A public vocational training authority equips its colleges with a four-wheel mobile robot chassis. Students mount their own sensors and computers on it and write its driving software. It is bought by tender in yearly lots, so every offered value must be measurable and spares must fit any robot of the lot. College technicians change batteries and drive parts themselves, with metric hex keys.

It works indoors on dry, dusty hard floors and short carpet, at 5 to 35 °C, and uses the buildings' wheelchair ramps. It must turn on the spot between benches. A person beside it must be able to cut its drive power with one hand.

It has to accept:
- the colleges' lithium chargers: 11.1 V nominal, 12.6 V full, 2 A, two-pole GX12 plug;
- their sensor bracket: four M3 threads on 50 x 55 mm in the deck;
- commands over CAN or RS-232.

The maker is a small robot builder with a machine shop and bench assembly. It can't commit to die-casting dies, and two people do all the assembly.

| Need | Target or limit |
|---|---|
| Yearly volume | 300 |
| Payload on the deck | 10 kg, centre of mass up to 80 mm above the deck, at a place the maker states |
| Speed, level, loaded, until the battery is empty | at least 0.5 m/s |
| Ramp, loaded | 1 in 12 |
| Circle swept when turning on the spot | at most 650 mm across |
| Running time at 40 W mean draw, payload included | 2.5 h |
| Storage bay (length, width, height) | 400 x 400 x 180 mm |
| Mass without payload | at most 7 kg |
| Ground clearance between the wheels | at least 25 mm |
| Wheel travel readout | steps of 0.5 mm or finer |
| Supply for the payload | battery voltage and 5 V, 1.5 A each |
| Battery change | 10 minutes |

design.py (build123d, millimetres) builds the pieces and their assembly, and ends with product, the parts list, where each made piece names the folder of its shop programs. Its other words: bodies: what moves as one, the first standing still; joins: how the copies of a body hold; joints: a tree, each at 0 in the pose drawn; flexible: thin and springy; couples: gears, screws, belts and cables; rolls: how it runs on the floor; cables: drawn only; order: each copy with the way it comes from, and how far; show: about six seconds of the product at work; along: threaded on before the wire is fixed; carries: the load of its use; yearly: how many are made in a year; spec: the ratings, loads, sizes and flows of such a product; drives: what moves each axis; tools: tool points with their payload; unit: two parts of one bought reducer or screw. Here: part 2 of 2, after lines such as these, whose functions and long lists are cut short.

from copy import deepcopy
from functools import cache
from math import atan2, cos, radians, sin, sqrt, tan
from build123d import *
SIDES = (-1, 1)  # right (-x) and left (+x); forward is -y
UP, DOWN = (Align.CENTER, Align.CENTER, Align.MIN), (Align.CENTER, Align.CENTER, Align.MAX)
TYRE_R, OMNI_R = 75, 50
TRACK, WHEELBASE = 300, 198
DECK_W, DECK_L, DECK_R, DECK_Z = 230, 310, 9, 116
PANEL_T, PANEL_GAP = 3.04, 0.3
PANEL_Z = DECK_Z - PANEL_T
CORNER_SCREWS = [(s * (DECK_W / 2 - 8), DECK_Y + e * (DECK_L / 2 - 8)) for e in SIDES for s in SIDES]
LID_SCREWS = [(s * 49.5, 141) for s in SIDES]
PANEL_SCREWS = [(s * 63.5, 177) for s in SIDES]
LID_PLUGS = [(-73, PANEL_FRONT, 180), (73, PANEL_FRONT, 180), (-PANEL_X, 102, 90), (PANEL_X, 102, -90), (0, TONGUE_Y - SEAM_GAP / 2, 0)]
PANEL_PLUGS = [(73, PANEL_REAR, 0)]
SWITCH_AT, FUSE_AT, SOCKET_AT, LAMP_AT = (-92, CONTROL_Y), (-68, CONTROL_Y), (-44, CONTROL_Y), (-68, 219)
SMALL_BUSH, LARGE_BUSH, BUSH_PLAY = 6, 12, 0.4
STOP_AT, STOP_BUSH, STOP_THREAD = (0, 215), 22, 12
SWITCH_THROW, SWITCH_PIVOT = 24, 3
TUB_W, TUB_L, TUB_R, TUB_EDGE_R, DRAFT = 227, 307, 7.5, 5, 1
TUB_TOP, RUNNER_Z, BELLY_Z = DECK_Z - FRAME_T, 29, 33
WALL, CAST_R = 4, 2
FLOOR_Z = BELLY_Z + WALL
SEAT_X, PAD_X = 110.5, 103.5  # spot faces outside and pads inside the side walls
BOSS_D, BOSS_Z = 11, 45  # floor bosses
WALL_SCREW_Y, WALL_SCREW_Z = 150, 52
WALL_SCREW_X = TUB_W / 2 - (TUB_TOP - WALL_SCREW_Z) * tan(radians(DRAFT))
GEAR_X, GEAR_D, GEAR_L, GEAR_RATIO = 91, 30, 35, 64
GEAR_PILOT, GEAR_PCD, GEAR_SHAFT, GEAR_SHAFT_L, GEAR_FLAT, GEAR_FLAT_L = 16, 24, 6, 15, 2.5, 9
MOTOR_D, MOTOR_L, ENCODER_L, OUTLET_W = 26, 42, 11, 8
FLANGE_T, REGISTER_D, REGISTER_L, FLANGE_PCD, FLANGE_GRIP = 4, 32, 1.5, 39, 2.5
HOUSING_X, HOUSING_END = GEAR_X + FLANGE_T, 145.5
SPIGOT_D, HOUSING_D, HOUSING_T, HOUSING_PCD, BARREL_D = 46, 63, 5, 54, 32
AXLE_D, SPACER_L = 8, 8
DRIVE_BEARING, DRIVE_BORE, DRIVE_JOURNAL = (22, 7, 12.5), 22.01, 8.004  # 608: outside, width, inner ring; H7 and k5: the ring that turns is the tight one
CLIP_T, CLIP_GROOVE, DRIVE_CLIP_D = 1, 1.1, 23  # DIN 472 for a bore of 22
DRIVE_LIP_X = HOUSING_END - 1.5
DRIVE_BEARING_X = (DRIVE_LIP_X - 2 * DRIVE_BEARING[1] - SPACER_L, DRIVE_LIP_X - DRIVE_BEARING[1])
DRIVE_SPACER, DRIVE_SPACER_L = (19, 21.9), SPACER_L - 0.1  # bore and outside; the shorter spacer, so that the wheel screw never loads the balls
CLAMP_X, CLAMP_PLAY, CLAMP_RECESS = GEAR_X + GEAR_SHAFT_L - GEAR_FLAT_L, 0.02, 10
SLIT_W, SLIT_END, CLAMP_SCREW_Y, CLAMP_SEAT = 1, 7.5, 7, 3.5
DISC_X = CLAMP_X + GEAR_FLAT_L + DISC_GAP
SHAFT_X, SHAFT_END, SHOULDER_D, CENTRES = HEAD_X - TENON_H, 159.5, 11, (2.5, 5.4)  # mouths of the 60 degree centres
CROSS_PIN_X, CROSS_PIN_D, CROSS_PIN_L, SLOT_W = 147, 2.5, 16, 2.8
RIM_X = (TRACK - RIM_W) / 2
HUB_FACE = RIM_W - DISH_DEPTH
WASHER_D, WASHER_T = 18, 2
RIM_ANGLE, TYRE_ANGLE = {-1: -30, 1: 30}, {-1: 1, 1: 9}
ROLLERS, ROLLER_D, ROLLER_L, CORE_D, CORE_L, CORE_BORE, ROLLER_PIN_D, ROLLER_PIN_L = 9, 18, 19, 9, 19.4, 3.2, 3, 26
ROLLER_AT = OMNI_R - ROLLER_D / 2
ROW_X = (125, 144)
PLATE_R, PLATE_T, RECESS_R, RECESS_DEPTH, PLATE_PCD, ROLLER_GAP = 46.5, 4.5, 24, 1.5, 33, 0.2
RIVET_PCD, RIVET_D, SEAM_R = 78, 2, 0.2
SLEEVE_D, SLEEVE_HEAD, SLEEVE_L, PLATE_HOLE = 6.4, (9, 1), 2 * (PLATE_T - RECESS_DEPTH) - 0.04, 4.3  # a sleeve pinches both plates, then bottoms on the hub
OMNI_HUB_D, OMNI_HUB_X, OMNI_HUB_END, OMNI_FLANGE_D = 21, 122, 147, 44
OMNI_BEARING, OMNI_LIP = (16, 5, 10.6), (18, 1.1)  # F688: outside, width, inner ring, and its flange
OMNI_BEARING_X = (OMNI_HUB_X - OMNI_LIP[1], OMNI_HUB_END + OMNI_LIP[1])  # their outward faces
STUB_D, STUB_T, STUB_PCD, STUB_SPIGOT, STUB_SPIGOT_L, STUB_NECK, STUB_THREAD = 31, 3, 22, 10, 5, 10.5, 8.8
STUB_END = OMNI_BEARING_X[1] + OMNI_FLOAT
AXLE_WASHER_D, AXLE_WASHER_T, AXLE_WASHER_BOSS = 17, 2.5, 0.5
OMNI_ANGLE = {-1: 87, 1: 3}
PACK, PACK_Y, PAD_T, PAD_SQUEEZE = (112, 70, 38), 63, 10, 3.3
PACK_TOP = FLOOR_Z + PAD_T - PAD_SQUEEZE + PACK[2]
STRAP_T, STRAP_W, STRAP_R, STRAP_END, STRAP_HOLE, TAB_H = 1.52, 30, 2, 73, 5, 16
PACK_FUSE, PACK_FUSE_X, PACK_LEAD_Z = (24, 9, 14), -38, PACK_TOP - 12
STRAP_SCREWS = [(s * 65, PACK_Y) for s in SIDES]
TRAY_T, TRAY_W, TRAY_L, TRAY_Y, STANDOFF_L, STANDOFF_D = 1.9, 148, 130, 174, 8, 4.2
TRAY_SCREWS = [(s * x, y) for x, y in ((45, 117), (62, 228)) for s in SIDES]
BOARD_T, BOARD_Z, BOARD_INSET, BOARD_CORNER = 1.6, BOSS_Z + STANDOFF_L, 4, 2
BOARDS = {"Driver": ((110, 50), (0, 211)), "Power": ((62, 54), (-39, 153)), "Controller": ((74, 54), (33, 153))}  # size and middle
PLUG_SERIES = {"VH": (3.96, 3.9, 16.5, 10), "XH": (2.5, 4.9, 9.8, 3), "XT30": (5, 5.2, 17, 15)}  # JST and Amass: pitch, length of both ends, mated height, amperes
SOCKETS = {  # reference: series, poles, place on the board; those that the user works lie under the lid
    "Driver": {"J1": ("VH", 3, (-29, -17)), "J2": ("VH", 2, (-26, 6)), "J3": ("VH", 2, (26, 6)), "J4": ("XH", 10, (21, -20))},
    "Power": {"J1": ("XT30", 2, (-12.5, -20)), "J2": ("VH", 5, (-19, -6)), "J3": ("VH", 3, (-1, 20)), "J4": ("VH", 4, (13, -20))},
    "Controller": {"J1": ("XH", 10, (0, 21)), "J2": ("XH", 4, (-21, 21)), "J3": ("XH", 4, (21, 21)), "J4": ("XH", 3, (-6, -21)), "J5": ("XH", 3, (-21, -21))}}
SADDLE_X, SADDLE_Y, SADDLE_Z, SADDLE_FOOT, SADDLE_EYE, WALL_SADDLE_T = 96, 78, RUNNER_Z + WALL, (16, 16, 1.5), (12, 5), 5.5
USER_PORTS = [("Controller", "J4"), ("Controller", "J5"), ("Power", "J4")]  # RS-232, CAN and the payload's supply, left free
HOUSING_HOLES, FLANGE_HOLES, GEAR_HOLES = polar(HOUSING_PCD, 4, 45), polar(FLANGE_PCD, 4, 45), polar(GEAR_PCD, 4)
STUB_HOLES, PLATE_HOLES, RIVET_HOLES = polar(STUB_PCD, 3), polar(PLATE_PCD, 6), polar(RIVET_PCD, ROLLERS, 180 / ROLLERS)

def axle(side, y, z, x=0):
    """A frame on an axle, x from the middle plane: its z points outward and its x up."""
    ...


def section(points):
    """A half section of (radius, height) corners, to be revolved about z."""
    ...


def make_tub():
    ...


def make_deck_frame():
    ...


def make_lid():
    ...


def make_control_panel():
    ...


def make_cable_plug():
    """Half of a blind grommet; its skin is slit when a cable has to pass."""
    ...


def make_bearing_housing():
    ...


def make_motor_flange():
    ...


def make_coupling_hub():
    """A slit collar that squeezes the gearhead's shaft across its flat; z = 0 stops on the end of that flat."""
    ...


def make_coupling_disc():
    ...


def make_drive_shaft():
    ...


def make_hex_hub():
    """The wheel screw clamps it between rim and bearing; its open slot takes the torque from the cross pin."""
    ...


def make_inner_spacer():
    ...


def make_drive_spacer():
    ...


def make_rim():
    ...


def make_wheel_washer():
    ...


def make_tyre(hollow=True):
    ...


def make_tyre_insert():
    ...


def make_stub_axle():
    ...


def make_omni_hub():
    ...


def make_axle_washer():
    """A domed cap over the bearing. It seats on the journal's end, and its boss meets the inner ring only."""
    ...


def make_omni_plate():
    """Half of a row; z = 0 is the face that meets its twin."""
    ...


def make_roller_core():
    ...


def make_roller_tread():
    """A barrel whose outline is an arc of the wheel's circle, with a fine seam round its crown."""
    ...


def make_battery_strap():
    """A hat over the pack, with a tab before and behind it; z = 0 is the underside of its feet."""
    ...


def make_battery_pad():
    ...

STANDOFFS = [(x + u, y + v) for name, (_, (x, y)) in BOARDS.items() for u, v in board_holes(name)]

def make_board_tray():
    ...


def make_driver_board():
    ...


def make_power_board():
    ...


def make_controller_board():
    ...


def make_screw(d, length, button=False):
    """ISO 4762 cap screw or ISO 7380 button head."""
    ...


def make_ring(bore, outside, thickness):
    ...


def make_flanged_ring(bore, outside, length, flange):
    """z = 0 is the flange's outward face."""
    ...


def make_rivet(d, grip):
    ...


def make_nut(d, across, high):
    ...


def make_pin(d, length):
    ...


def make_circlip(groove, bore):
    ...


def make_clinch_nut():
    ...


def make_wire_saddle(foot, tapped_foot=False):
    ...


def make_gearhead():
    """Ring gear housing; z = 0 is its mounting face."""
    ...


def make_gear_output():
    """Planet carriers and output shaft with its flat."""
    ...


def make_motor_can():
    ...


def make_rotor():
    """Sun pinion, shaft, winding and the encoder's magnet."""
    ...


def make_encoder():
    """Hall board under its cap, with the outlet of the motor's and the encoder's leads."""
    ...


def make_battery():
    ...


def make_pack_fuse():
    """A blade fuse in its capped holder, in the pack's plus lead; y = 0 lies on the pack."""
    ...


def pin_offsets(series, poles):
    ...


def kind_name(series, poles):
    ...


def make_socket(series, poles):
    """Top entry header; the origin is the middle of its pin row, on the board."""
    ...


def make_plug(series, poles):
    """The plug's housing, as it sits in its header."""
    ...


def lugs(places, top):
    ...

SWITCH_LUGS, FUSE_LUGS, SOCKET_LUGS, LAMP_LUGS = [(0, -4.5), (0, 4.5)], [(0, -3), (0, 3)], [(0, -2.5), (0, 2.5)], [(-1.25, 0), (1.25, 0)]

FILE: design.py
SWITCH_DEPTH, FUSE_DEPTH, SOCKET_DEPTH, LAMP_DEPTH, LUG_L = PANEL_T + 10, 24, 9, 5, 5
STOP_LUGS, STOP_DEPTH = [(-4, 0), (4, 0)], 32


def make_switch():
    """The controls' origin is on the panel's top face."""
    tags = lugs(SWITCH_LUGS, -SWITCH_DEPTH)
    with BuildPart() as switch:
        with Locations((0, 0, -PANEL_T)):
            Box(8, 13, SWITCH_DEPTH - PANEL_T, align=DOWN)
            Cylinder(SMALL_BUSH / 2, PANEL_T + 4.5, align=UP)
        add(tags)
        with Locations((0, 0, SWITCH_PIVOT)):
            Sphere(2.03, mode=Mode.SUBTRACT)
            Cone(1.6, 2.2, 1.5, align=UP, mode=Mode.SUBTRACT)
    return switch.part


def make_switch_lever():
    with BuildPart() as lever:
        Sphere(2)
        Cone(1.1, 1.6, 11, align=UP)
        fillet(lever.edges().sort_by(Axis.Z)[-1], 1)
    return lever.part


def make_fuse_holder():
    tags = lugs(FUSE_LUGS, -FUSE_DEPTH)
    with BuildPart() as holder:
        revolve(section([(0, 11.5), (5, 11.5), (5.5, 11), (6, 5), (7, 4.5), (7, 0), (6, 0), (6, -10), (5, -10), (5, -FUSE_DEPTH), (0, -FUSE_DEPTH)]), Axis.Z)
        with Locations((0, 0, 5.5)):
            with PolarLocations(6.2, 12):
                Cylinder(0.8, 7, align=UP, mode=Mode.SUBTRACT)
        add(tags)
    return holder.part


def make_charge_socket():
    tags = lugs(SOCKET_LUGS, -SOCKET_DEPTH)
    with BuildPart() as socket:  # GX12
        revolve(section([(0, 1), (4.7, 1), (4.7, 8), (5.6, 8), (6, 7.6), (6, 2), (7, 2), (7.5, 1.5), (7.5, 0), (6, 0), (6, -SOCKET_DEPTH), (0, -SOCKET_DEPTH)]), Axis.Z)
        Cylinder(3.8, 6.5, align=UP)
        with Locations(*[(x, y, 1) for x, y in SOCKET_LUGS]):  # the live contacts are sunk in the insulator
            Cylinder(0.6, 5.5, align=UP, mode=Mode.SUBTRACT)
        with Locations((4.9, 0, 1)):
            Cylinder(0.8, 6.5, align=UP)
        add(tags)
    return socket.part


def make_stop_button():
    """A mushroom head for the flat of the hand; the body passes the panel's hole from above."""
    tags = lugs(STOP_LUGS, -STOP_DEPTH)
    r = STOP_BUSH / 2
    with BuildPart() as button:
        revolve(section([(0, 29), (15, 29), (20, 26), (20, 20), (r, 16), (r, 3), (r + 3, 3), (r + 3, 0), (r, 0), (r, -STOP_THREAD),
                         (r - 1, -STOP_THREAD), (r - 1, -STOP_DEPTH), (0, -STOP_DEPTH)]), Axis.Z)
        add(tags)
    return button.part


def make_lamp_bezel():
    with BuildPart() as bezel:
        revolve(section([(1.5, 0), (1.5, 2.5), (2.5, 2.5), (3.75, 0.8), (3.75, 0), (3, 0), (3, -LAMP_DEPTH), (2.2, -LAMP_DEPTH), (2.2, 0)]), Axis.Z)
    return bezel.part


def make_lamp():
    with BuildPart() as led:
        Cylinder(1.5, 5.2, align=UP)
        fillet(led.edges().sort_by(Axis.Z)[-1], 1.4)
        Cylinder(1.9, 1, align=UP)
        with Locations(*LAMP_LUGS):
            Box(0.5, 0.5, 4, align=DOWN)
    return led.part


# ---------------------------------------------------------------- places

def on_drive(side, x, u=0, v=0):
    return axle(side, 0, TYRE_R, x).location * Pos(u, v)


def on_stub(side, x, u=0, v=0):
    return axle(side, WHEELBASE, OMNI_R, x).location * Pos(u, v)


def on_omni(side, x):
    return on_stub(side, x) * Rot(0, 0, OMNI_ANGLE[side])


def on_wall(side, inward=0):
    """A frame on the wall screw, square to the drafted wall."""
    return axle(side, WALL_SCREW_Y, WALL_SCREW_Z, WALL_SCREW_X).location * Rot(0, -DRAFT, 0) * Pos(0, 0, -inward)


FLIP, ACROSS = Rot(180, 0, 0), Rot(0, 90, 0)
ROWS = [(side, on_omni(side, x) * turn) for side in SIDES for x, turn in zip(ROW_X, (Rot(0, 0, 60) * FLIP, Rot(0, 0, 0)))]  # z of a row points away from its hub's flange
ROLLER_PLACES = [row * Rot(0, 0, k * 360 / ROLLERS) * Pos(ROLLER_AT, 0) * Rot(90, 0, 0) for _, row in ROWS for k in range(ROLLERS)]
OMNI_BEARING_PLACES = [place for s in SIDES for place in (on_stub(s, OMNI_BEARING_X[0]), on_stub(s, OMNI_BEARING_X[1]) * FLIP)]
SLEEVE_PLACES = [row * Pos(*at, RECESS_DEPTH - PLATE_T + SLEEVE_L + SLEEVE_HEAD[1]) for _, row in ROWS for at in PLATE_HOLES[::2]]  # the faces under the screws' heads
MOTOR_X = GEAR_X - GEAR_L
LEVER_AT = (*SWITCH_AT, DECK_Z + SWITCH_PIVOT)
PORTS = {(board, ref): ((series, poles), Pos(BOARDS[board][1][0] + x, BOARDS[board][1][1] + y, BOARD_Z + BOARD_T))
         for board, sockets in SOCKETS.items() for ref, (series, poles, (x, y)) in sockets.items()}
PORT_KINDS = sorted({kind for kind, _ in PORTS.values()})


def ports_of(kind, plugged=False):
    return [port for port in PORTS if PORTS[port][0] == kind and not (plugged and port in USER_PORTS)]


if __name__ == "__main__":
    plug, housing, flange, shaft, hex_hub = make_cable_plug(), make_bearing_housing(), make_motor_flange(), make_drive_shaft(), make_hex_hub()
    rim, tyre, insert, wheel_washer = make_rim(), make_tyre(), make_tyre_insert(), make_wheel_washer()
    inner_spacer, drive_spacer, coupling_hub, coupling_disc = make_inner_spacer(), make_drive_spacer(), make_coupling_hub(), make_coupling_disc()
    stub, omni_hub, plate, core, tread = make_stub_axle(), make_omni_hub(), make_omni_plate(), make_roller_core(), make_roller_tread()
    gearhead, output, can, rotor, encoder = make_gearhead(), make_gear_output(), make_motor_can(), make_rotor(), make_encoder()
    drive_outer, drive_inner = make_ring(DRIVE_BEARING[2] + 0.1, *DRIVE_BEARING[:2]), make_ring(AXLE_D, DRIVE_BEARING[2], DRIVE_BEARING[1])
    omni_outer, omni_inner = make_flanged_ring(OMNI_BEARING[2] + 0.1, *OMNI_BEARING[:2], OMNI_LIP), make_ring(AXLE_D, OMNI_BEARING[2], OMNI_BEARING[1])
    drive_clip, sleeve, rivet = make_circlip(DRIVE_CLIP_D, 18.5), make_flanged_ring(PLATE_HOLE, SLEEVE_D, SLEEVE_L + SLEEVE_HEAD[1], SLEEVE_HEAD), make_rivet(RIVET_D, 2 * PLATE_T)
    m3x6, m3x8, m3x10, m4x8, m4x10, m4x12, m4x16, m5x10, m5x12 = (make_screw(*size) for size in ((3, 6), (3, 8), (3, 10), (4, 8), (4, 10), (4, 12), (4, 16), (5, 10), (5, 12)))
    stub_screw, wall_screw, clinch_nut = make_screw(4, 10, button=True), make_screw(4, 8, button=True), make_clinch_nut()
    cross_pin = make_pin(CROSS_PIN_D + 0.04, CROSS_PIN_L)  # a slotted tube, 2.8 across before it is driven in
    roller_pin, standoff = make_pin(ROLLER_PIN_D, ROLLER_PIN_L), make_ring(3, STANDOFF_D, STANDOFF_L)
    saddle, wall_saddle = make_wire_saddle(SADDLE_FOOT[2]), make_wire_saddle(WALL_SADDLE_T, tapped_foot=True)
    axle_washer, small_nut, large_nut = make_axle_washer(), make_nut(SMALL_BUSH, 8, 1.6), make_nut(LARGE_BUSH, 14, 2.5)
    sockets, plugs = ({kind: make(*kind) for kind in PORT_KINDS} for make in (make_socket, make_plug))
    assembly = Compound(children=[
        Location((0, 0, 0)) * make_tub(),  # Tub-1
        Location((0, 0, TUB_TOP)) * make_deck_frame(),  # Deck frame-1
        Location((0, 0, PANEL_Z)) * make_lid(),  # Lid-1
        Location((0, 0, PANEL_Z)) * make_control_panel(),  # Control panel-1
        *[Location((x, y, DECK_Z), angle) * plug for x, y, angle in LID_PLUGS + PANEL_PLUGS],  # Cable plug
        *[Pos(x, y, TUB_TOP) * FLIP * clinch_nut for x, y in LID_SCREWS + PANEL_SCREWS],  # Clinch nut
        *[Pos(x, y, DECK_Z) * m4x16 for x, y in CORNER_SCREWS],  # Corner screw
        *[Pos(x, y, DECK_Z) * m4x10 for x, y in LID_SCREWS + PANEL_SCREWS],  # Seam screw
        Pos(*SWITCH_AT, DECK_Z) * make_switch(),  # Main switch-1
        Pos(*LEVER_AT) * Rot(SWITCH_THROW / 2, 0, 0) * make_switch_lever(),  # Switch lever-1
        Pos(*FUSE_AT, DECK_Z) * make_fuse_holder(),  # Fuse holder-1
        Pos(*SOCKET_AT, DECK_Z) * make_charge_socket(),  # Charge socket-1
        Pos(*LAMP_AT, DECK_Z) * make_lamp_bezel(),  # Lamp bezel-1
        Pos(*LAMP_AT, DECK_Z - 1) * make_lamp(),  # Power lamp-1
        Pos(*STOP_AT, DECK_Z) * make_stop_button(),  # Stop button-1
        Pos(*STOP_AT, PANEL_Z) * FLIP * make_nut(STOP_BUSH, 27, 3),  # Stop nut-1
        *[place * small_nut for place in (Pos(*SWITCH_AT, DECK_Z), Pos(*LAMP_AT, PANEL_Z) * FLIP)],  # Small panel nut
        *[Pos(x, y, PANEL_Z) * FLIP * large_nut for x, y in (FUSE_AT, SOCKET_AT)],  # Large panel nut
        *[on_drive(s, HOUSING_X) * housing for s in SIDES],  # Bearing housing
        *[on_drive(s, GEAR_X) * flange for s in SIDES],  # Motor flange
        *[on_drive(s, GEAR_X) * gearhead for s in SIDES],  # Gearhead
        *[on_drive(s, GEAR_X) * output for s in SIDES],  # Gear output
        *[on_drive(s, MOTOR_X) * can for s in SIDES],  # Motor
        *[on_drive(s, MOTOR_X) * rotor for s in SIDES],  # Rotor
        *[on_drive(s, MOTOR_X - MOTOR_L) * encoder for s in SIDES],  # Encoder
        *[on_drive(s, GEAR_X + FLANGE_GRIP, *at) * m3x8 for s in SIDES for at in GEAR_HOLES],  # Gearhead screw
        *[on_drive(s, GEAR_X, *at) * FLIP * m3x10 for s in SIDES for at in FLANGE_HOLES],  # Flange screw
        *[on_drive(s, SEAT_X + HOUSING_T, *at) * m4x12 for s in SIDES for at in HOUSING_HOLES],  # Housing screw
        *[on_drive(s, x) * drive_outer for s in SIDES for x in DRIVE_BEARING_X],  # Drive bearing outer
        *[on_drive(s, x) * drive_inner for s in SIDES for x in DRIVE_BEARING_X],  # Drive bearing inner
        *[on_drive(s, DRIVE_BEARING_X[1] - DRIVE_SPACER_L) * drive_spacer for s in SIDES],  # Drive spacer
        *[on_drive(s, DRIVE_BEARING_X[1] - SPACER_L) * inner_spacer for s in SIDES],  # Inner spacer
        *[on_drive(s, DRIVE_BEARING_X[0] - CLIP_T) * drive_clip for s in SIDES],  # Drive circlip
        *[on_drive(s, SHAFT_X) * shaft for s in SIDES],  # Drive shaft
        *[on_drive(s, CLAMP_X) * coupling_hub for s in SIDES],  # Coupling hub
        *[on_drive(s, CLAMP_X + GEAR_FLAT_L / 2, CLAMP_SEAT, CLAMP_SCREW_Y) * ACROSS * m3x10 for s in SIDES],  # Clamp screw
        *[on_drive(s, DISC_X) * coupling_disc for s in SIDES],  # Coupling disc
        *[on_drive(s, DRIVE_LIP_X) * hex_hub for s in SIDES],  # Hex hub
        *[on_drive(s, CROSS_PIN_X, -CROSS_PIN_L / 2) * ACROSS * cross_pin for s in SIDES],  # Cross pin
        *[on_drive(s, RIM_X) * Rot(0, 0, RIM_ANGLE[s]) * rim for s in SIDES],  # Rim
        *[on_drive(s, TRACK / 2) * Rot(0, 0, TYRE_ANGLE[s]) * tyre for s in SIDES],  # Tyre
        *[on_drive(s, TRACK / 2) * insert for s in SIDES],  # Tyre insert
        *[on_drive(s, RIM_X + HUB_FACE) * wheel_washer for s in SIDES],  # Wheel washer
        *[on_drive(s, RIM_X + HUB_FACE + WASHER_T) * m5x12 for s in SIDES],  # Wheel screw
        *[on_stub(s, SEAT_X) * stub for s in SIDES],  # Stub axle
        *[on_stub(s, SEAT_X + STUB_T, *at) * stub_screw for s in SIDES for at in STUB_HOLES],  # Stub screw
        *[on_omni(s, OMNI_HUB_X) * omni_hub for s in SIDES],  # Omni hub
        *[place * omni_outer for place in OMNI_BEARING_PLACES],  # Omni bearing outer
        *[place * omni_inner for place in OMNI_BEARING_PLACES],  # Omni bearing inner
        *[on_stub(s, STUB_END) * axle_washer for s in SIDES],  # Axle washer
        *[on_stub(s, STUB_END + AXLE_WASHER_T) * m5x10 for s in SIDES],  # Axle screw
        *[row * turn * plate for _, row in ROWS for turn in (FLIP, Rot(0, 0, 0))],  # Omni plate
        *[row * Pos(*at, PLATE_T) * rivet for _, row in ROWS for at in RIVET_HOLES],  # Spoke rivet
        *[place * FLIP * sleeve for place in SLEEVE_PLACES],  # Omni sleeve
        *[place * m4x16 for place in SLEEVE_PLACES],  # Omni screw
        *[place * Pos(0, 0, -ROLLER_PIN_L / 2) * roller_pin for place in ROLLER_PLACES],  # Roller pin
        *[place * core for place in ROLLER_PLACES],  # Roller core
        *[place * tread for place in ROLLER_PLACES],  # Roller tread
        Pos(0, PACK_Y, FLOOR_Z) * make_battery_pad(),  # Battery pad-1
        Pos(0, PACK_Y, PACK_TOP - PACK[2]) * make_battery(),  # Battery-1
        Pos(PACK_FUSE_X, PACK_Y + PACK[1] / 2, PACK_LEAD_Z) * make_pack_fuse(),  # Pack fuse-1
        Pos(0, PACK_Y, BOSS_Z) * make_battery_strap(),  # Battery strap-1
        *[Pos(x, y, BOSS_Z + t) * m4x8 for places, t in ((STRAP_SCREWS, STRAP_T), (TRAY_SCREWS, TRAY_T)) for x, y in places],  # Floor screw
        *[Pos(s * SADDLE_X, SADDLE_Y, SADDLE_Z) * saddle for s in SIDES],  # Wire saddle
        *[on_wall(s, WALL) * FLIP * wall_saddle for s in SIDES],  # Wall saddle
        *[on_wall(s) * wall_screw for s in SIDES],  # Wall screw
        Pos(0, 0, BOSS_Z) * make_board_tray(),  # Board tray-1
        *[Pos(x, y, BOSS_Z) * standoff for x, y in STANDOFFS],  # Standoff
        Pos(*BOARDS["Driver"][1], BOARD_Z) * make_driver_board(),  # Driver board-1
        Pos(*BOARDS["Power"][1], BOARD_Z) * make_power_board(),  # Power board-1
        Pos(*BOARDS["Controller"][1], BOARD_Z) * make_controller_board(),  # Controller board-1
        *[Pos(x, y, BOARD_Z + BOARD_T) * m3x6 for x, y in STANDOFFS],  # Board screw
        *[PORTS[port][1] * sockets["VH", 2] for port in ports_of(("VH", 2))],  # VH2 socket
        *[PORTS[port][1] * sockets["VH", 3] for port in ports_of(("VH", 3))],  # VH3 socket
        *[PORTS[port][1] * sockets["VH", 4] for port in ports_of(("VH", 4))],  # VH4 socket
        *[PORTS[port][1] * sockets["VH", 5] for port in ports_of(("VH", 5))],  # VH5 socket
        *[PORTS[port][1] * sockets["XH", 3] for port in ports_of(("XH", 3))],  # XH3 socket
        *[PORTS[port][1] * sockets["XH", 4] for port in ports_of(("XH", 4))],  # XH4 socket
        *[PORTS[port][1] * sockets["XH", 10] for port in ports_of(("XH", 10))],  # XH10 socket
        *[PORTS[port][1] * sockets["XT30", 2] for port in ports_of(("XT30", 2))],  # XT30 socket
        *[PORTS[port][1] * plugs["VH", 2] for port in ports_of(("VH", 2), plugged=True)],  # VH2 plug
        *[PORTS[port][1] * plugs["VH", 3] for port in ports_of(("VH", 3), plugged=True)],  # VH3 plug
        *[PORTS[port][1] * plugs["VH", 5] for port in ports_of(("VH", 5), plugged=True)],  # VH5 plug
        *[PORTS[port][1] * plugs["XH", 4] for port in ports_of(("XH", 4), plugged=True)],  # XH4 plug
        *[PORTS[port][1] * plugs["XH", 10] for port in ports_of(("XH", 10), plugged=True)],  # XH10 plug
        *[PORTS[port][1] * plugs["XT30", 2] for port in ports_of(("XT30", 2), plugged=True)],  # XT30 plug
    ])


# ---------------------------------------------------------------- product

HAND = {-1: "right", 1: "left"}
GEARMOTOR = "planetary gearbox 64:1 with coreless motor 12 V 22 W and Hall encoder 12 ppr for 3.3 V"
BATTERY = "lithium-ion battery pack 3S4P 11.1 V 10.4 Ah 15 A with protection board, thermistor and 10 A blade fuse"
OMNI_BEARING_TYPE = "flanged ball bearing F688-2RS C3, 8 x 16 x 5"
TOGGLE = "miniature toggle switch on-off 12 V 10 A, M6 bush"
STOP = "emergency stop button, latching, twist to release, red 40 mm head, opening contact 12 V 10 A, M22 bush"


def copies(piece, first, count=1):
    return [f"{piece}-{first + k}" for k in range(count)]


def sided(side, *pieces, each=1):
    """The copies on one side of pieces of which each side has so many."""
    return [copy for piece in pieces for copy in copies(piece, 1 + each * (side > 0), each)]


def made(folder, material, finish, **more):
    return {"folder": folder, "material": material, "finish": finish, **more}


def thread(male, d, pitch, start, end):
    return {"male": male, "d": d, "pitch": pitch, "from": list(start), "to": list(end)}


def put(names, way=None, travel=None, **more):
    names = [names] if isinstance(names, str) else names
    return {"put": names, **({"from": list(way), "travel": travel} if way else {}), **more}


def hinge(name, on, at, axis, **more):
    return {"name": name, "type": "hinge", "on": on, "moves": name, "at": list(at), "axis": list(axis), **more}


def z_of(place):
    return tuple(place.z_axis.direction)


ABOVE, BELOW, AFT = (0, 0, 1), (0, 0, -1), (0, 1, 0)


def drive_steps(side):
    out, inward, hand = (side, 0, 0), (-side, 0, 0), HAND[side]
    (outer_a, outer_b), (inner_a, inner_b) = (sided(side, f"Drive bearing {ring}", each=2) for ring in ("outer", "inner"))
    return [
        {"group": f"{hand} gearmotor", "steps": [
            put(sided(side, "Gearhead", "Gear output", "Motor", "Rotor", "Encoder")),
            put(sided(side, "Motor flange"), out, 25),
            put(sided(side, "Gearhead screw", each=4), out, 20),
            put(sided(side, "Coupling hub"), out, 15),
            put(sided(side, "Clamp screw"), ABOVE, 25)]},
        {"group": f"{hand} cartridge", "steps": [
            put(sided(side, "Bearing housing")),
            put([outer_b, inner_b], inward, 55),
            put(sided(side, "Drive spacer"), inward, 45),
            put(sided(side, "Inner spacer"), inward, 45),
            put([outer_a, inner_a], inward, 40),
            put(sided(side, "Drive circlip"), inward, 35),
            put(sided(side, "Drive shaft"), inward, 70),
            put(sided(side, "Cross pin"), ABOVE, 45),
            put(sided(side, "Hex hub"), out, 25),
            put(sided(side, "Coupling disc"), inward, 25),
            put(f"@{hand} gearmotor", inward, 20),
            put(sided(side, "Flange screw", each=4), inward, 20)]},
        put(f"@{hand} cartridge", out, 120),
        put(sided(side, "Housing screw", each=4), out, 20),
        put(sided(side, "Stub axle"), out, 15),
        put(sided(side, "Stub screw", each=3), out, 20),
        put(sided(side, "Wall saddle"), ABOVE, 70),
        put(sided(side, "Wall screw"), out, 20)]


def wheel_steps(side):
    out, hand = (side, 0, 0), HAND[side]
    return [
        {"group": f"{hand} tyre", "steps": [put(sided(side, "Tyre")), put(sided(side, "Tyre insert"), out, 65)]},
        {"group": f"{hand} drive wheel", "steps": [put(sided(side, "Rim")), put(f"@{hand} tyre", out, 65)]},
        put(f"@{hand} drive wheel", out, 50),
        put(sided(side, "Wheel washer"), out, 25),
        put(sided(side, "Wheel screw"), out, 30)]


def omni_steps(side):
    out, inward, hand, steps, rows = (side, 0, 0), (-side, 0, 0), HAND[side], [], []
    (outer_a, outer_b), (inner_a, inner_b) = (sided(side, f"Omni bearing {ring}", each=2) for ring in ("outer", "inner"))
    for k, (row_side, row) in enumerate(ROWS):
        if row_side == side:
            numbers = range(k * ROLLERS + 1, (k + 1) * ROLLERS + 1)
            for n in numbers:
                steps.append({"group": f"pinned roller {n}", "steps": [put(f"Roller core-{n}"), *[put(f"Roller {name}-{n}", z_of(ROLLER_PLACES[n - 1]), 30) for name in ("tread", "pin")]]})
            steps.append({"group": f"row {k + 1}", "steps": [
                put(f"Omni plate-{2 * k + 1}"),
                *[put(f"@pinned roller {n}", z_of(row), 25) for n in numbers],
                put(f"Omni plate-{2 * k + 2}", z_of(row), 20),
                put(copies("Omni sleeve", 3 * k + 1, 3), z_of(row), 15),
                put(copies("Spoke rivet", numbers[0], ROLLERS), z_of(row), 15)]})
            rows += [put(f"@row {k + 1}", z_of(row), 20), put(copies("Omni screw", 3 * k + 1, 3), z_of(row), 25)]
    return [
        *steps,
        {"group": f"{hand} omni wheel", "steps": [put(sided(side, "Omni hub")), put([outer_a, inner_a], inward, 10), put([outer_b, inner_b], out, 10), *rows]},
        put(f"@{hand} omni wheel", out, 45),
        put(sided(side, "Axle washer"), out, 15),
        put(sided(side, "Axle screw"), out, 20)]


def plug_step(n):
    angle = radians((LID_PLUGS + PANEL_PLUGS)[n - 1][2])
    return put(f"Cable plug-{n}", (round(-sin(angle)), round(cos(angle)), 0), 15)


SOCKET_COPY = {port: f"{kind_name(*kind)} socket-{n}" for kind in PORT_KINDS for n, port in enumerate(ports_of(kind), 1)}
PLUG_COPY = {port: f"{kind_name(*kind)} plug-{n}" for kind in PORT_KINDS for n, port in enumerate(ports_of(kind, plugged=True), 1)}
PANEL_PORT = ("Power", "J2")
HEAVY, MEDIUM, LIGHT = 2.3, 1.7, 1.1  # over the insulation of 16, 20 and 26 AWG; VH contacts take 16 to 22, XH contacts 22 to 30


def pins(board, ref):
    """Where the wires leave a plug."""
    (series, poles), place = PORTS[board, ref]
    return [(place.position.X + x, place.position.Y, place.position.Z + PLUG_SERIES[series][2]) for x in pin_offsets(series, poles)]


def lug_tips(at, places, depth):
    return [(at[0] + x, at[1] + y, DECK_Z - depth) for x, y in places]


def wire(d, colour, *way):
    return {"d": d, "finish": f"{colour} plastic", "through": [["chassis", [round(v, 2) for v in at], list(heading)] for at, heading in way]}


def loop(d, colour, a, b, way=1, aside=0):
    """Half a circle up (1) or down (-1) from one terminal to another."""
    run = Vector(b[0] - a[0], b[1] - a[1], 0)
    apex = ((a[0] + b[0]) / 2, (a[1] + b[1]) / 2 + aside, way * max(way * a[2], way * b[2]) + way * run.length / 2)
    return wire(d, colour, (a, (0, 0, way)), (apex, [round(v, 2) for v in run.normalized()]), (b, (0, 0, -way)))


def in_wall_saddle(side, off_foot, above):
    return (side * (WALL_SCREW_X - WALL - WALL_SADDLE_T - off_foot), WALL_SCREW_Y, WALL_SCREW_Z + above), AFT


def motor_wires(side):
    """The motor's pair and the encoder's four leads go round the battery and through a saddle, so that the battery lifts out; the pair goes on along the wall."""
    z, middle, out, inward = TYRE_R + MOTOR_D / 2 + 1, MOTOR_X - MOTOR_L - ENCODER_L / 2, (side, 0, 0), (-side, 0, 0)
    encoder = list(zip((LIGHT,) * 4, ("red", "yellow", "green", "black"), pins("Controller", "J2" if side < 0 else "J3")))
    motor = list(zip((MEDIUM,) * 2, ("red", "black"), pins("Driver", "J2" if side < 0 else "J3")))
    wires = []
    for k, (d, colour, end) in enumerate(motor[::side] + encoder[::side]):
        lane = MEDIUM * (2.5 - k)
        if d == LIGHT:
            onward = [((side * (80 + lane), 140, 58), (-side * 0.4, 0.8, 0.6)), ((end[0] + side * 16, 163 + lane, 92), inward)]
        else:
            onward = [in_wall_saddle(side, 1.1, lane - 2 * MEDIUM), ((side * (80 + lane), 192, 62), (-side * 0.8, 0.6, 0.5)), ((end[0] + side * 16, 206 + lane, 86), (-side, 0.4, 0))]
        wires.append(wire(d, colour, ((side * (middle + lane), OUTLET_W / 2, z), AFT), ((side * 32, 17 - lane, z), out), ((side * 60, 17 - lane, z - 2), (side, 0, -0.2)),
                          ((side * (90 + lane), 42, 62), (side * 0.3, 0.8, -1)), ((side * (SADDLE_X + lane), SADDLE_Y, SADDLE_Z + 4), AFT), *onward, (end, BELOW)))
    return wires


def panel_wires():
    """The control panel's harness lies in the wall's saddle, and is plugged in under the lid after the panel is down."""
    def clipped(k):
        start, lane = pins(*PANEL_PORT)[k], 2.3 * (2 - k)
        return (start, ABOVE), ((-78, 130 + lane, 88 - lane), (-1, -0.6, 0)), ((-96, 122 + lane, 68), (-0.3, 0, -1)), in_wall_saddle(-1, 3.4, lane), ((-95, 196, WALL_SCREW_Z + lane), AFT)

    (switch_out, switch_in), (fuse_in, fuse_out) = lug_tips(SWITCH_AT, SWITCH_LUGS, SWITCH_DEPTH + LUG_L), lug_tips(FUSE_AT, FUSE_LUGS, FUSE_DEPTH + LUG_L)
    (charge_minus, charge_plus), (anode, cathode) = lug_tips(SOCKET_AT, SOCKET_LUGS, SOCKET_DEPTH + LUG_L), lug_tips(LAMP_AT, LAMP_LUGS, 5)
    stop_in, stop_out = lug_tips(STOP_AT, STOP_LUGS, STOP_DEPTH + LUG_L)
    return [
        wire(MEDIUM, "brown", *clipped(0), ((-70, 241, 66), (1, 0.2, 0.4)), (charge_plus, ABOVE)),
        wire(MEDIUM, "green", *clipped(1), ((-77, 219, 72), (0.5, 0.1, 1)), (anode, ABOVE)),
        wire(MEDIUM, "black", *clipped(2), ((-70, 226, 64), (1, 0.3, 0.6)), (charge_minus, ABOVE)),
        wire(HEAVY, "red", *clipped(3), ((-80, 230, 58), (1, 0.5, 0.8)), (fuse_in, ABOVE)),
        wire(HEAVY, "orange", *clipped(4), ((-93, 228, 70), (0, 0.2, 1)), (switch_out, ABOVE)),
        wire(HEAVY, "red", (fuse_out, BELOW), ((-62, 242.5, 79.5), (0.8, 0.6, 0)), ((-44, 244, 88), (1, 0, 0)), ((-14, 234, 71), (0.7, -0.7, 0)), (stop_in, ABOVE)),
        wire(HEAVY, "red", (switch_in, BELOW), ((-83, 243, 88), (1, 0.2, 0)), ((-44, 244, 95), (1, 0, 0)), ((-5, 235, 72), (0.7, -0.7, 0)), (stop_out, ABOVE)),
        loop(LIGHT, "black", charge_minus, cathode, -1)]


def pack_wires():
    """Plus leaves from the pack's own fuse."""
    back, (plus, minus) = PACK_Y + PACK[1] / 2, pins("Power", "J1")
    starts = (PACK_FUSE_X - 8, back + PACK_FUSE[1], PACK_LEAD_Z), (PACK_FUSE_X + 16, back, PACK_LEAD_Z)
    return [wire(HEAVY, colour, (start, AFT), ((end[0] + 2, end[1] - 8, end[2] + 12), AFT), (end, BELOW)) for colour, start, end in zip(("red", "black"), starts, (plus, minus))]


def connector(what, series, poles):
    name = f"Amass XT30 {what}" if series == "XT30" else f"JST {series} {what}"
    return {"bought": f"{name}, {poles} poles, {PLUG_SERIES[series][3]} A", "material": "PA6", "finish": "yellow plastic" if series == "XT30" else "white plastic", "grams": 0.3 * poles}


ALU, SHEET, STEEL, SILVER = "aluminium 6061-T6", "aluminium 5052-H32", "stainless steel 303", "#dfe2e8 anodised aluminium"
HARD_ALU, ACETAL = "aluminium 7075-T6", "acetal (POM)"
SHAFT_STEEL = "alloy steel 42CrMo4"  # bar as sold, quenched and tempered to about 30 HRC
CAST = "aluminium A356"

product = {
    "name": "Compass C1 mobile robot chassis",
    "yearly": 300,
    "pieces": {
        "Tub": made("tub", CAST, "#6e1418 paint"),
        "Deck frame": made("deck_frame", ALU, SILVER),
        "Lid": made("lid", ALU, SILVER),
        "Control panel": made("control_panel", ALU, SILVER),
        "Cable plug": made("cable_plug", "rubber EPDM", "black rubber"),
        "Bearing housing": made("bearing_housing", ALU, "aluminium"),
        "Motor flange": made("motor_flange", ALU, "aluminium"),
        "Drive shaft": made("drive_shaft", SHAFT_STEEL, "blackened steel"),
        "Coupling hub": made("coupling_hub", HARD_ALU, "aluminium"),
        "Coupling disc": made("coupling_disc", ACETAL, "black plastic"),
        "Hex hub": made("hex_hub", ALU, "aluminium"),
        "Drive spacer": made("drive_spacer", ALU, "aluminium"),
        "Inner spacer": made("inner_spacer", ALU, "aluminium"),
        "Rim": made("rim", CAST, "aluminium"),
        "Tyre": made("tyre", "rubber NR", "black rubber"),
        "Tyre insert": made("tyre_insert", "foam", "dark grey foam"),
        "Wheel washer": made("wheel_washer", ALU, "aluminium"),
        "Stub axle": made("stub_axle", STEEL, "stainless steel"),
        "Axle washer": made("axle_washer", STEEL, "stainless steel"),
        "Omni hub": made("omni_hub", ALU, "aluminium"),
        "Omni plate": made("omni_plate", "PA6-GF30", "#8f9a9b plastic"),
        "Roller core": made("roller_core", "PA6", "#2c2c30 plastic"),
        "Roller tread": made("roller_tread", "TPU", "#2c2c30 rubber"),
        "Battery strap": made("battery_strap", SHEET, "aluminium"),
        "Battery pad": made("battery_pad", "foam", "dark grey foam"),
        "Board tray": made("board_tray", SHEET, "aluminium"),
        "Driver board": made("driver_board", "FR4", "green"),
        "Power board": made("power_board", "FR4", "green"),
        "Controller board": made("controller_board", "FR4", "green"),
        "Gearhead": {"bought": GEARMOTOR, "material": "steel", "finish": "blackened steel", "grams": 90,
                     "threads": [thread(False, 3, 0.5, (x, y, 0), (x, y, -6)) for x, y in GEAR_HOLES]},
        "Gear output": {"bought": GEARMOTOR, "material": "steel", "finish": "steel", "grams": 50},
        "Motor": {"bought": GEARMOTOR, "material": "steel", "finish": "zinc steel", "grams": 90},
        "Rotor": {"bought": GEARMOTOR, "material": "copper", "finish": "copper", "grams": 24},
        "Encoder": {"bought": GEARMOTOR, "material": "PA6", "finish": "black plastic", "grams": 8},
        "Battery": {"bought": BATTERY, "material": "PVC", "finish": "blue plastic", "grams": 600},
        "Pack fuse": {"bought": BATTERY, "material": "PVC", "finish": "black plastic", "grams": 5},
        "Main switch": {"bought": TOGGLE, "material": "brass", "finish": "chrome", "grams": 4, "threads": [thread(True, SMALL_BUSH, 0.75, (0, 0, 4.5), (0, 0, -PANEL_T))]},
        "Switch lever": {"bought": TOGGLE, "material": "brass", "finish": "chrome", "grams": 1},
        "Fuse holder": {"bought": "panel fuse holder 5 x 20 with fuse 8 A, M12", "material": "bakelite", "finish": "black plastic", "grams": 7,
                        "threads": [thread(True, LARGE_BUSH, 1, (0, 0, 0), (0, 0, -10))]},
        "Charge socket": {"bought": "GX12 panel socket 2 poles 5 A, female contacts", "material": "zinc", "finish": "chrome", "grams": 8,
                          "threads": [thread(True, LARGE_BUSH, 1, (0, 0, 0), (0, 0, -SOCKET_DEPTH))]},
        "Lamp bezel": {"bought": "panel holder for a 3 mm LED, M6", "material": "brass", "finish": "chrome", "grams": 0.9, "threads": [thread(True, SMALL_BUSH, 0.75, (0, 0, 0), (0, 0, -LAMP_DEPTH))]},
        "Power lamp": {"bought": "LED 3", "finish": "#1d7a55 plastic"},
        "Stop button": {"bought": STOP, "material": "PA6", "finish": "red plastic", "grams": 30, "threads": [thread(True, STOP_BUSH, 1.5, (0, 0, 0), (0, 0, -STOP_THREAD))]},
        "Stop nut": {"bought": "panel nut M22x1.5", "material": "PA6", "finish": "black plastic", "grams": 2, "threads": [thread(False, STOP_BUSH, 1.5, (0, 0, 0), (0, 0, 3))]},
        **{f"{kind_name(*kind)} socket": connector("header", *kind) for kind in PORT_KINDS},
        **{f"{kind_name(*kind)} plug": connector("plug", *kind) for kind in PORT_KINDS if ports_of(kind, plugged=True)},
        "Small panel nut": {"bought": "panel nut M6x0.75", "material": "brass", "finish": "chrome", "grams": 0.4, "threads": [thread(False, SMALL_BUSH, 0.75, (0, 0, 0), (0, 0, 1.6))]},
        "Large panel nut": {"bought": "panel nut M12x1", "material": "brass", "finish": "chrome", "grams": 1.2, "threads": [thread(False, LARGE_BUSH, 1, (0, 0, 0), (0, 0, 2.5))]},
        "Drive bearing outer": {"bought": "BEARING 608"},
        "Drive bearing inner": {"bought": "BEARING 608"},
        "Omni bearing outer": {"bought": OMNI_BEARING_TYPE, "material": "steel", "finish": "steel", "grams": 3},
        "Omni bearing inner": {"bought": OMNI_BEARING_TYPE, "material": "steel", "finish": "steel", "grams": 1.4},
        "Drive circlip": {"bought": "circlip DIN 472 22x1", "material": "spring steel", "finish": "blackened steel", "grams": 1, "flexible": True},
        "Omni sleeve": {"bought": "headed compression limiter for M4, 6.4 x 6", "material": "steel", "finish": "blackened steel", "grams": 1.2},
        "Wire saddle": {"bought": "self-adhesive wire saddle 16 x 16", "material": "PA6", "finish": "white plastic", "grams": 0.7},  # its bow snaps open
        "Wall saddle": {"bought": "wire saddle 16 x 16 with brass insert M4", "material": "PA6", "finish": "white plastic", "grams": 2,
                        "threads": [thread(False, 4, 0.7, (0, 0, 0), (0, 0, WALL_SADDLE_T - 0.5))]},
        "Clinch nut": {"bought": "CLINCH M4"},
        "Standoff": {"bought": "STANDOFF M3x8"},
        "Corner screw": {"bought": "ISO4762 M4x16", "finish": "stainless steel"},
        "Seam screw": {"bought": "ISO4762 M4x10", "finish": "stainless steel"},
        # The screws from here to the board screw carry a locking patch
        "Gearhead screw": {"bought": "ISO4762 M3x8"},
        "Flange screw": {"bought": "ISO4762 M3x10"},
        "Housing screw": {"bought": "ISO4762 M4x12"},
        "Clamp screw": {"bought": "ISO4762 M3x10"},
        "Wheel screw": {"bought": "ISO4762 M5x12", "finish": "stainless steel"},
        "Axle screw": {"bought": "ISO4762 M5x10", "finish": "stainless steel"},
        "Wall screw": {"bought": "ISO7380 M4x8", "finish": "stainless steel"},
        "Stub screw": {"bought": "ISO7380 M4x10"},
        "Omni screw": {"bought": "ISO4762 M4x16", "finish": "blackened steel"},
        "Floor screw": {"bought": "ISO4762 M4x8"},
        "Board screw": {"bought": "ISO4762 M3x6"},
        "Spoke rivet": {"bought": "RIVET 2x9", "material": "aluminium", "finish": "aluminium"},
        "Cross pin": {"bought": "spring pin ISO 8752 2.5x16", "material": "spring steel", "finish": "blackened steel", "grams": 0.4},
        "Roller pin": {"bought": "hardened dowel pin ISO 8734 3x26", "material": "steel", "finish": "steel", "grams": 1.4}},
    "bodies": {
        "chassis": ["Tub-1"],
        **{f"{HAND[s]} wheel": sided(s, "Rim", "Tyre", "Tyre insert", "Wheel washer", "Wheel screw", "Hex hub", "Cross pin", "Drive shaft", "Inner spacer")
           + sided(s, "Coupling disc", "Coupling hub", "Clamp screw", "Gear output") + sided(s, "Drive bearing inner", each=2) for s in SIDES},
        **{f"{HAND[s]} rotor": sided(s, "Rotor") for s in SIDES},
        **{f"{HAND[s]} omni": sided(s, "Omni hub") + sided(s, "Omni bearing outer", each=2) + sided(s, "Omni plate", each=4)
           + sided(s, "Omni screw", "Omni sleeve", each=6) + sided(s, "Roller pin", "Spoke rivet", each=2 * ROLLERS) for s in SIDES},
        **{f"roller {n}": [f"Roller core-{n}", f"Roller tread-{n}"] for n in range(1, len(ROLLER_PLACES) + 1)},
        "switch": ["Switch lever-1"]},
    "joins": [
        *[[nut, "Deck frame-1", "press"] for nut in copies("Clinch nut", 1, 4)],
        *[[standoff, "Board tray-1", "press"] for standoff in copies("Standoff", 1, len(STANDOFFS))],
        *[[*sided(s, "Tyre", "Rim"), "glue"] for s in SIDES],
        *[[stuck, "Tub-1", "glue"] for stuck in ("Battery pad-1", *copies("Wire saddle", 1, 2))],  # self-adhesive
        ["Pack fuse-1", "Battery-1", "glue"],  # the pack's maker sticks the holder to its wrap
        ["Power lamp-1", "Lamp bezel-1", "press"],  # the holder's plastic bush grips the lamp
        *[[socket, f"{board} board-1", "solder"] for (board, _), socket in SOCKET_COPY.items()],
        *[[plug, SOCKET_COPY[port], "press"] for port, plug in PLUG_COPY.items()],  # the contacts grip, and the VH plugs also latch
        *[[*sided(s, "Cross pin", "Drive shaft"), "press"] for s in SIDES],
        *[[ring, *sided(s, seat), "press"] for s in SIDES for bearing, seat in (("Drive bearing inner", "Drive shaft"), ("Omni bearing outer", "Omni hub")) for ring in sided(s, bearing, each=2)],
        *[[*sided(s, "Drive circlip", "Bearing housing"), "snap"] for s in SIDES],
        *[[*sided(s, "Coupling hub", "Gear output"), "clamp"] for s in SIDES],
        *[[f"Roller tread-{n}", f"Roller core-{n}", "overmould"] for n in range(1, len(ROLLER_PLACES) + 1)]],
    "joints": [
        *[hinge(f"{HAND[s]} wheel", "chassis", (s * TRACK / 2, 0, TYRE_R), (1, 0, 0)) for s in SIDES],
        *[hinge(f"{HAND[s]} rotor", "chassis", (s * MOTOR_X, 0, TYRE_R), (1, 0, 0)) for s in SIDES],
        *[hinge(f"{HAND[s]} omni", "chassis", (s * sum(ROW_X) / 2, WHEELBASE, OMNI_R), (1, 0, 0)) for s in SIDES],
        *[hinge(f"roller {n + 1}", f"{HAND[ROWS[n // ROLLERS][0]]} omni", place.position, z_of(place)) for n, place in enumerate(ROLLER_PLACES)],
        hinge("switch", "chassis", LEVER_AT, (1, 0, 0), range=[-SWITCH_THROW, 0], holds_by=["Switch lever-1", "Main switch-1"])],
    "couples": [{"follows": f"{HAND[s]} rotor", "drive": f"{HAND[s]} wheel", "ratio": GEAR_RATIO, "between": sided(s, "Rotor", "Gear output"), "unit": True} for s in SIDES],

    # 20 mNm at the driver's current limit of 1.2 A, through 64:1 at 70 percent; the motor could hold 28 mNm; 90 rpm on level ground
    # In braking the gears' friction adds to the motor: coupling, pin and hub bear 1.8 N m at the full 1.2 A
    "drives": [{"joint": f"{HAND[s]} wheel", "by": sided(s, "Motor", "Rotor"), "rated": 0.9, "peak": 0.9, "speed": 540, "brake": False} for s in SIDES],
    "rolls": {"along": [0, -1, 0], "wheels": [*[[f"{HAND[s]} wheel", *sided(s, "Tyre")] for s in SIDES],
                                              *[[f"{HAND[s]} omni", *sided(s, "Roller tread", each=2 * ROLLERS)] for s in SIDES]]},
    "tools": [{"on": "Lid-1", "at": [0, 70, DECK_Z], "payload_kg": 10}],
    "carries": [{"on": ["Lid-1"], "newtons": 100}],
    # Rails
    #   BAT, 11.1 V from the pack behind its own 10 A fuse: Power J1, the only XT30; on through Power J2 to the panel's 8 A fuse, the stop button and the main switch
    #   CHARGE, 2 A from the charge socket: Power J2, then 4 A fuse F1 and diode D3 to BAT, so that the socket is dead without a charger
    #   VSW, 11.1 V behind the main switch: Power J2, on through Power J3 to Driver J1, 2.4 A at most. The stop button and the switch lie in series: either cuts the drives
    #   5 V, 2.2 A from the power board's converter: the panel lamp through Power J2; the controller through Power J3, Driver J1 and J4 to Controller J1
    #   Payload, switched: 11.1 V and 5 V on Power J4, each behind a self-resetting 2 A fuse
    #   3.3 V, 0.3 A from the controller's regulator: logic and both encoders. The driver's current limit has a regulator of its own, on VSW
    #   Ground is one chain, from power board to driver to controller; that of the user's data ports joins it through 100 ohm
    # Right motor, 1.64 ohm: 5 A bridge Q10 to Q13, Driver J2. Left motor: Q20 to Q23, Driver J3. A bridge has one diagonal on, or none, and never shorts its motor:
    #   it brakes by pulsing the other diagonal, through the same shunt. At 1.2 A a comparator opens it for 5 microseconds, whatever the controller asks;
    #   with the controller in reset the motors coast
    # Right encoder: Controller J2. Left encoder: Controller J3. Pulses, currents and the pack's voltage: Controller J1 to Driver J4
    "cables": [
        *pack_wires(), *panel_wires(), *motor_wires(-1), *motor_wires(1),
        *[loop(d, colour, a, b) for d, colour, a, b in zip((HEAVY, HEAVY, MEDIUM), ("orange", "black", "red"), pins("Power", "J3"), pins("Driver", "J1"))],
        *[loop(LIGHT, colour, a, b) for colour, a, b in zip(("white", "blue", "white", "blue", "green", "yellow", "brown", "black", "black", "red"), pins("Controller", "J1"), pins("Driver", "J4"))]],
    "order": [
        put("Tub-1"),
        *drive_steps(-1), *drive_steps(1),
        *[{"group": f"{name} card", "steps": [put(f"{name} board-1"), put([SOCKET_COPY[name, ref] for ref in SOCKETS[name]], ABOVE, 10)]} for name in BOARDS],
        {"group": "electronics", "steps": [
            put("Board tray-1"),
            put(copies("Standoff", 1, len(STANDOFFS)), BELOW, 15),
            *[put(f"@{name} card", ABOVE, 20) for name in BOARDS],
            put(copies("Board screw", 1, len(STANDOFFS)), ABOVE, 30)]},
        put("@electronics", ABOVE, 80),
        put("Battery pad-1", ABOVE, 80),
        put(["Battery-1", "Pack fuse-1"], ABOVE, 80),
        put("Battery strap-1", ABOVE, 80),
        put(copies("Floor screw", 1, 6), ABOVE, 80),
        put(copies("Wire saddle", 1, 2), ABOVE, 80),
        put([plug for port, plug in PLUG_COPY.items() if port != PANEL_PORT], ABOVE, 60),
        {"group": "frame", "steps": [put("Deck frame-1"), put(copies("Clinch nut", 1, 4), BELOW, 10)]},
        put("@frame", ABOVE, 20),
        {"group": "controls", "steps": [
            put("Control panel-1"),
            put(["Main switch-1", "Switch lever-1"], path=[[0, 0, -8], [0, 2.2, -12]]),
            put("Small panel nut-1", path=[[0, 0, 5], [0, -2.8, 12]]),
            put(["Fuse holder-1", "Charge socket-1", "Lamp bezel-1"], ABOVE, 35),
            put("Stop button-1", ABOVE, 45),
            put("Power lamp-1", BELOW, 15),
            put(["Small panel nut-2", *copies("Large panel nut", 1, 2)], BELOW, 35),
            put("Stop nut-1", BELOW, 45),
            plug_step(6)]},
        put("@controls", ABOVE, 40),
        put(PLUG_COPY[PANEL_PORT], path=[[0, 0, 22], [0, -30, 0], [0, 0, 40]]),
        {"group": "lid", "steps": [put("Lid-1"), *[plug_step(n) for n in range(1, 6)]]},
        put("@lid", ABOVE, 20),
        put(copies("Corner screw", 1, 4) + copies("Seam screw", 1, 4), ABOVE, 25),
        *omni_steps(-1), *omni_steps(1), *wheel_steps(-1), *wheel_steps(1)],
    "show": [
        {"move": {"switch": -SWITCH_THROW}, "seconds": 0.4},
        {"light": True, "seconds": 0.2},
        {"move": {"roll": 480}, "seconds": 2},
        {"move": {"roll": 0}, "seconds": 2},
        {"move": {f"roller {n + 1}": 360 for n in range(len(ROLLER_PLACES))}, "seconds": 1},
        {"move": {"switch": 0}, "seconds": 0.4}],
    "spec": {"grams": 5700, "size": [360, 329, 150], "volts": 11.1, "watts": 40, "run_hours": 2.5}}  # the mass is an estimate
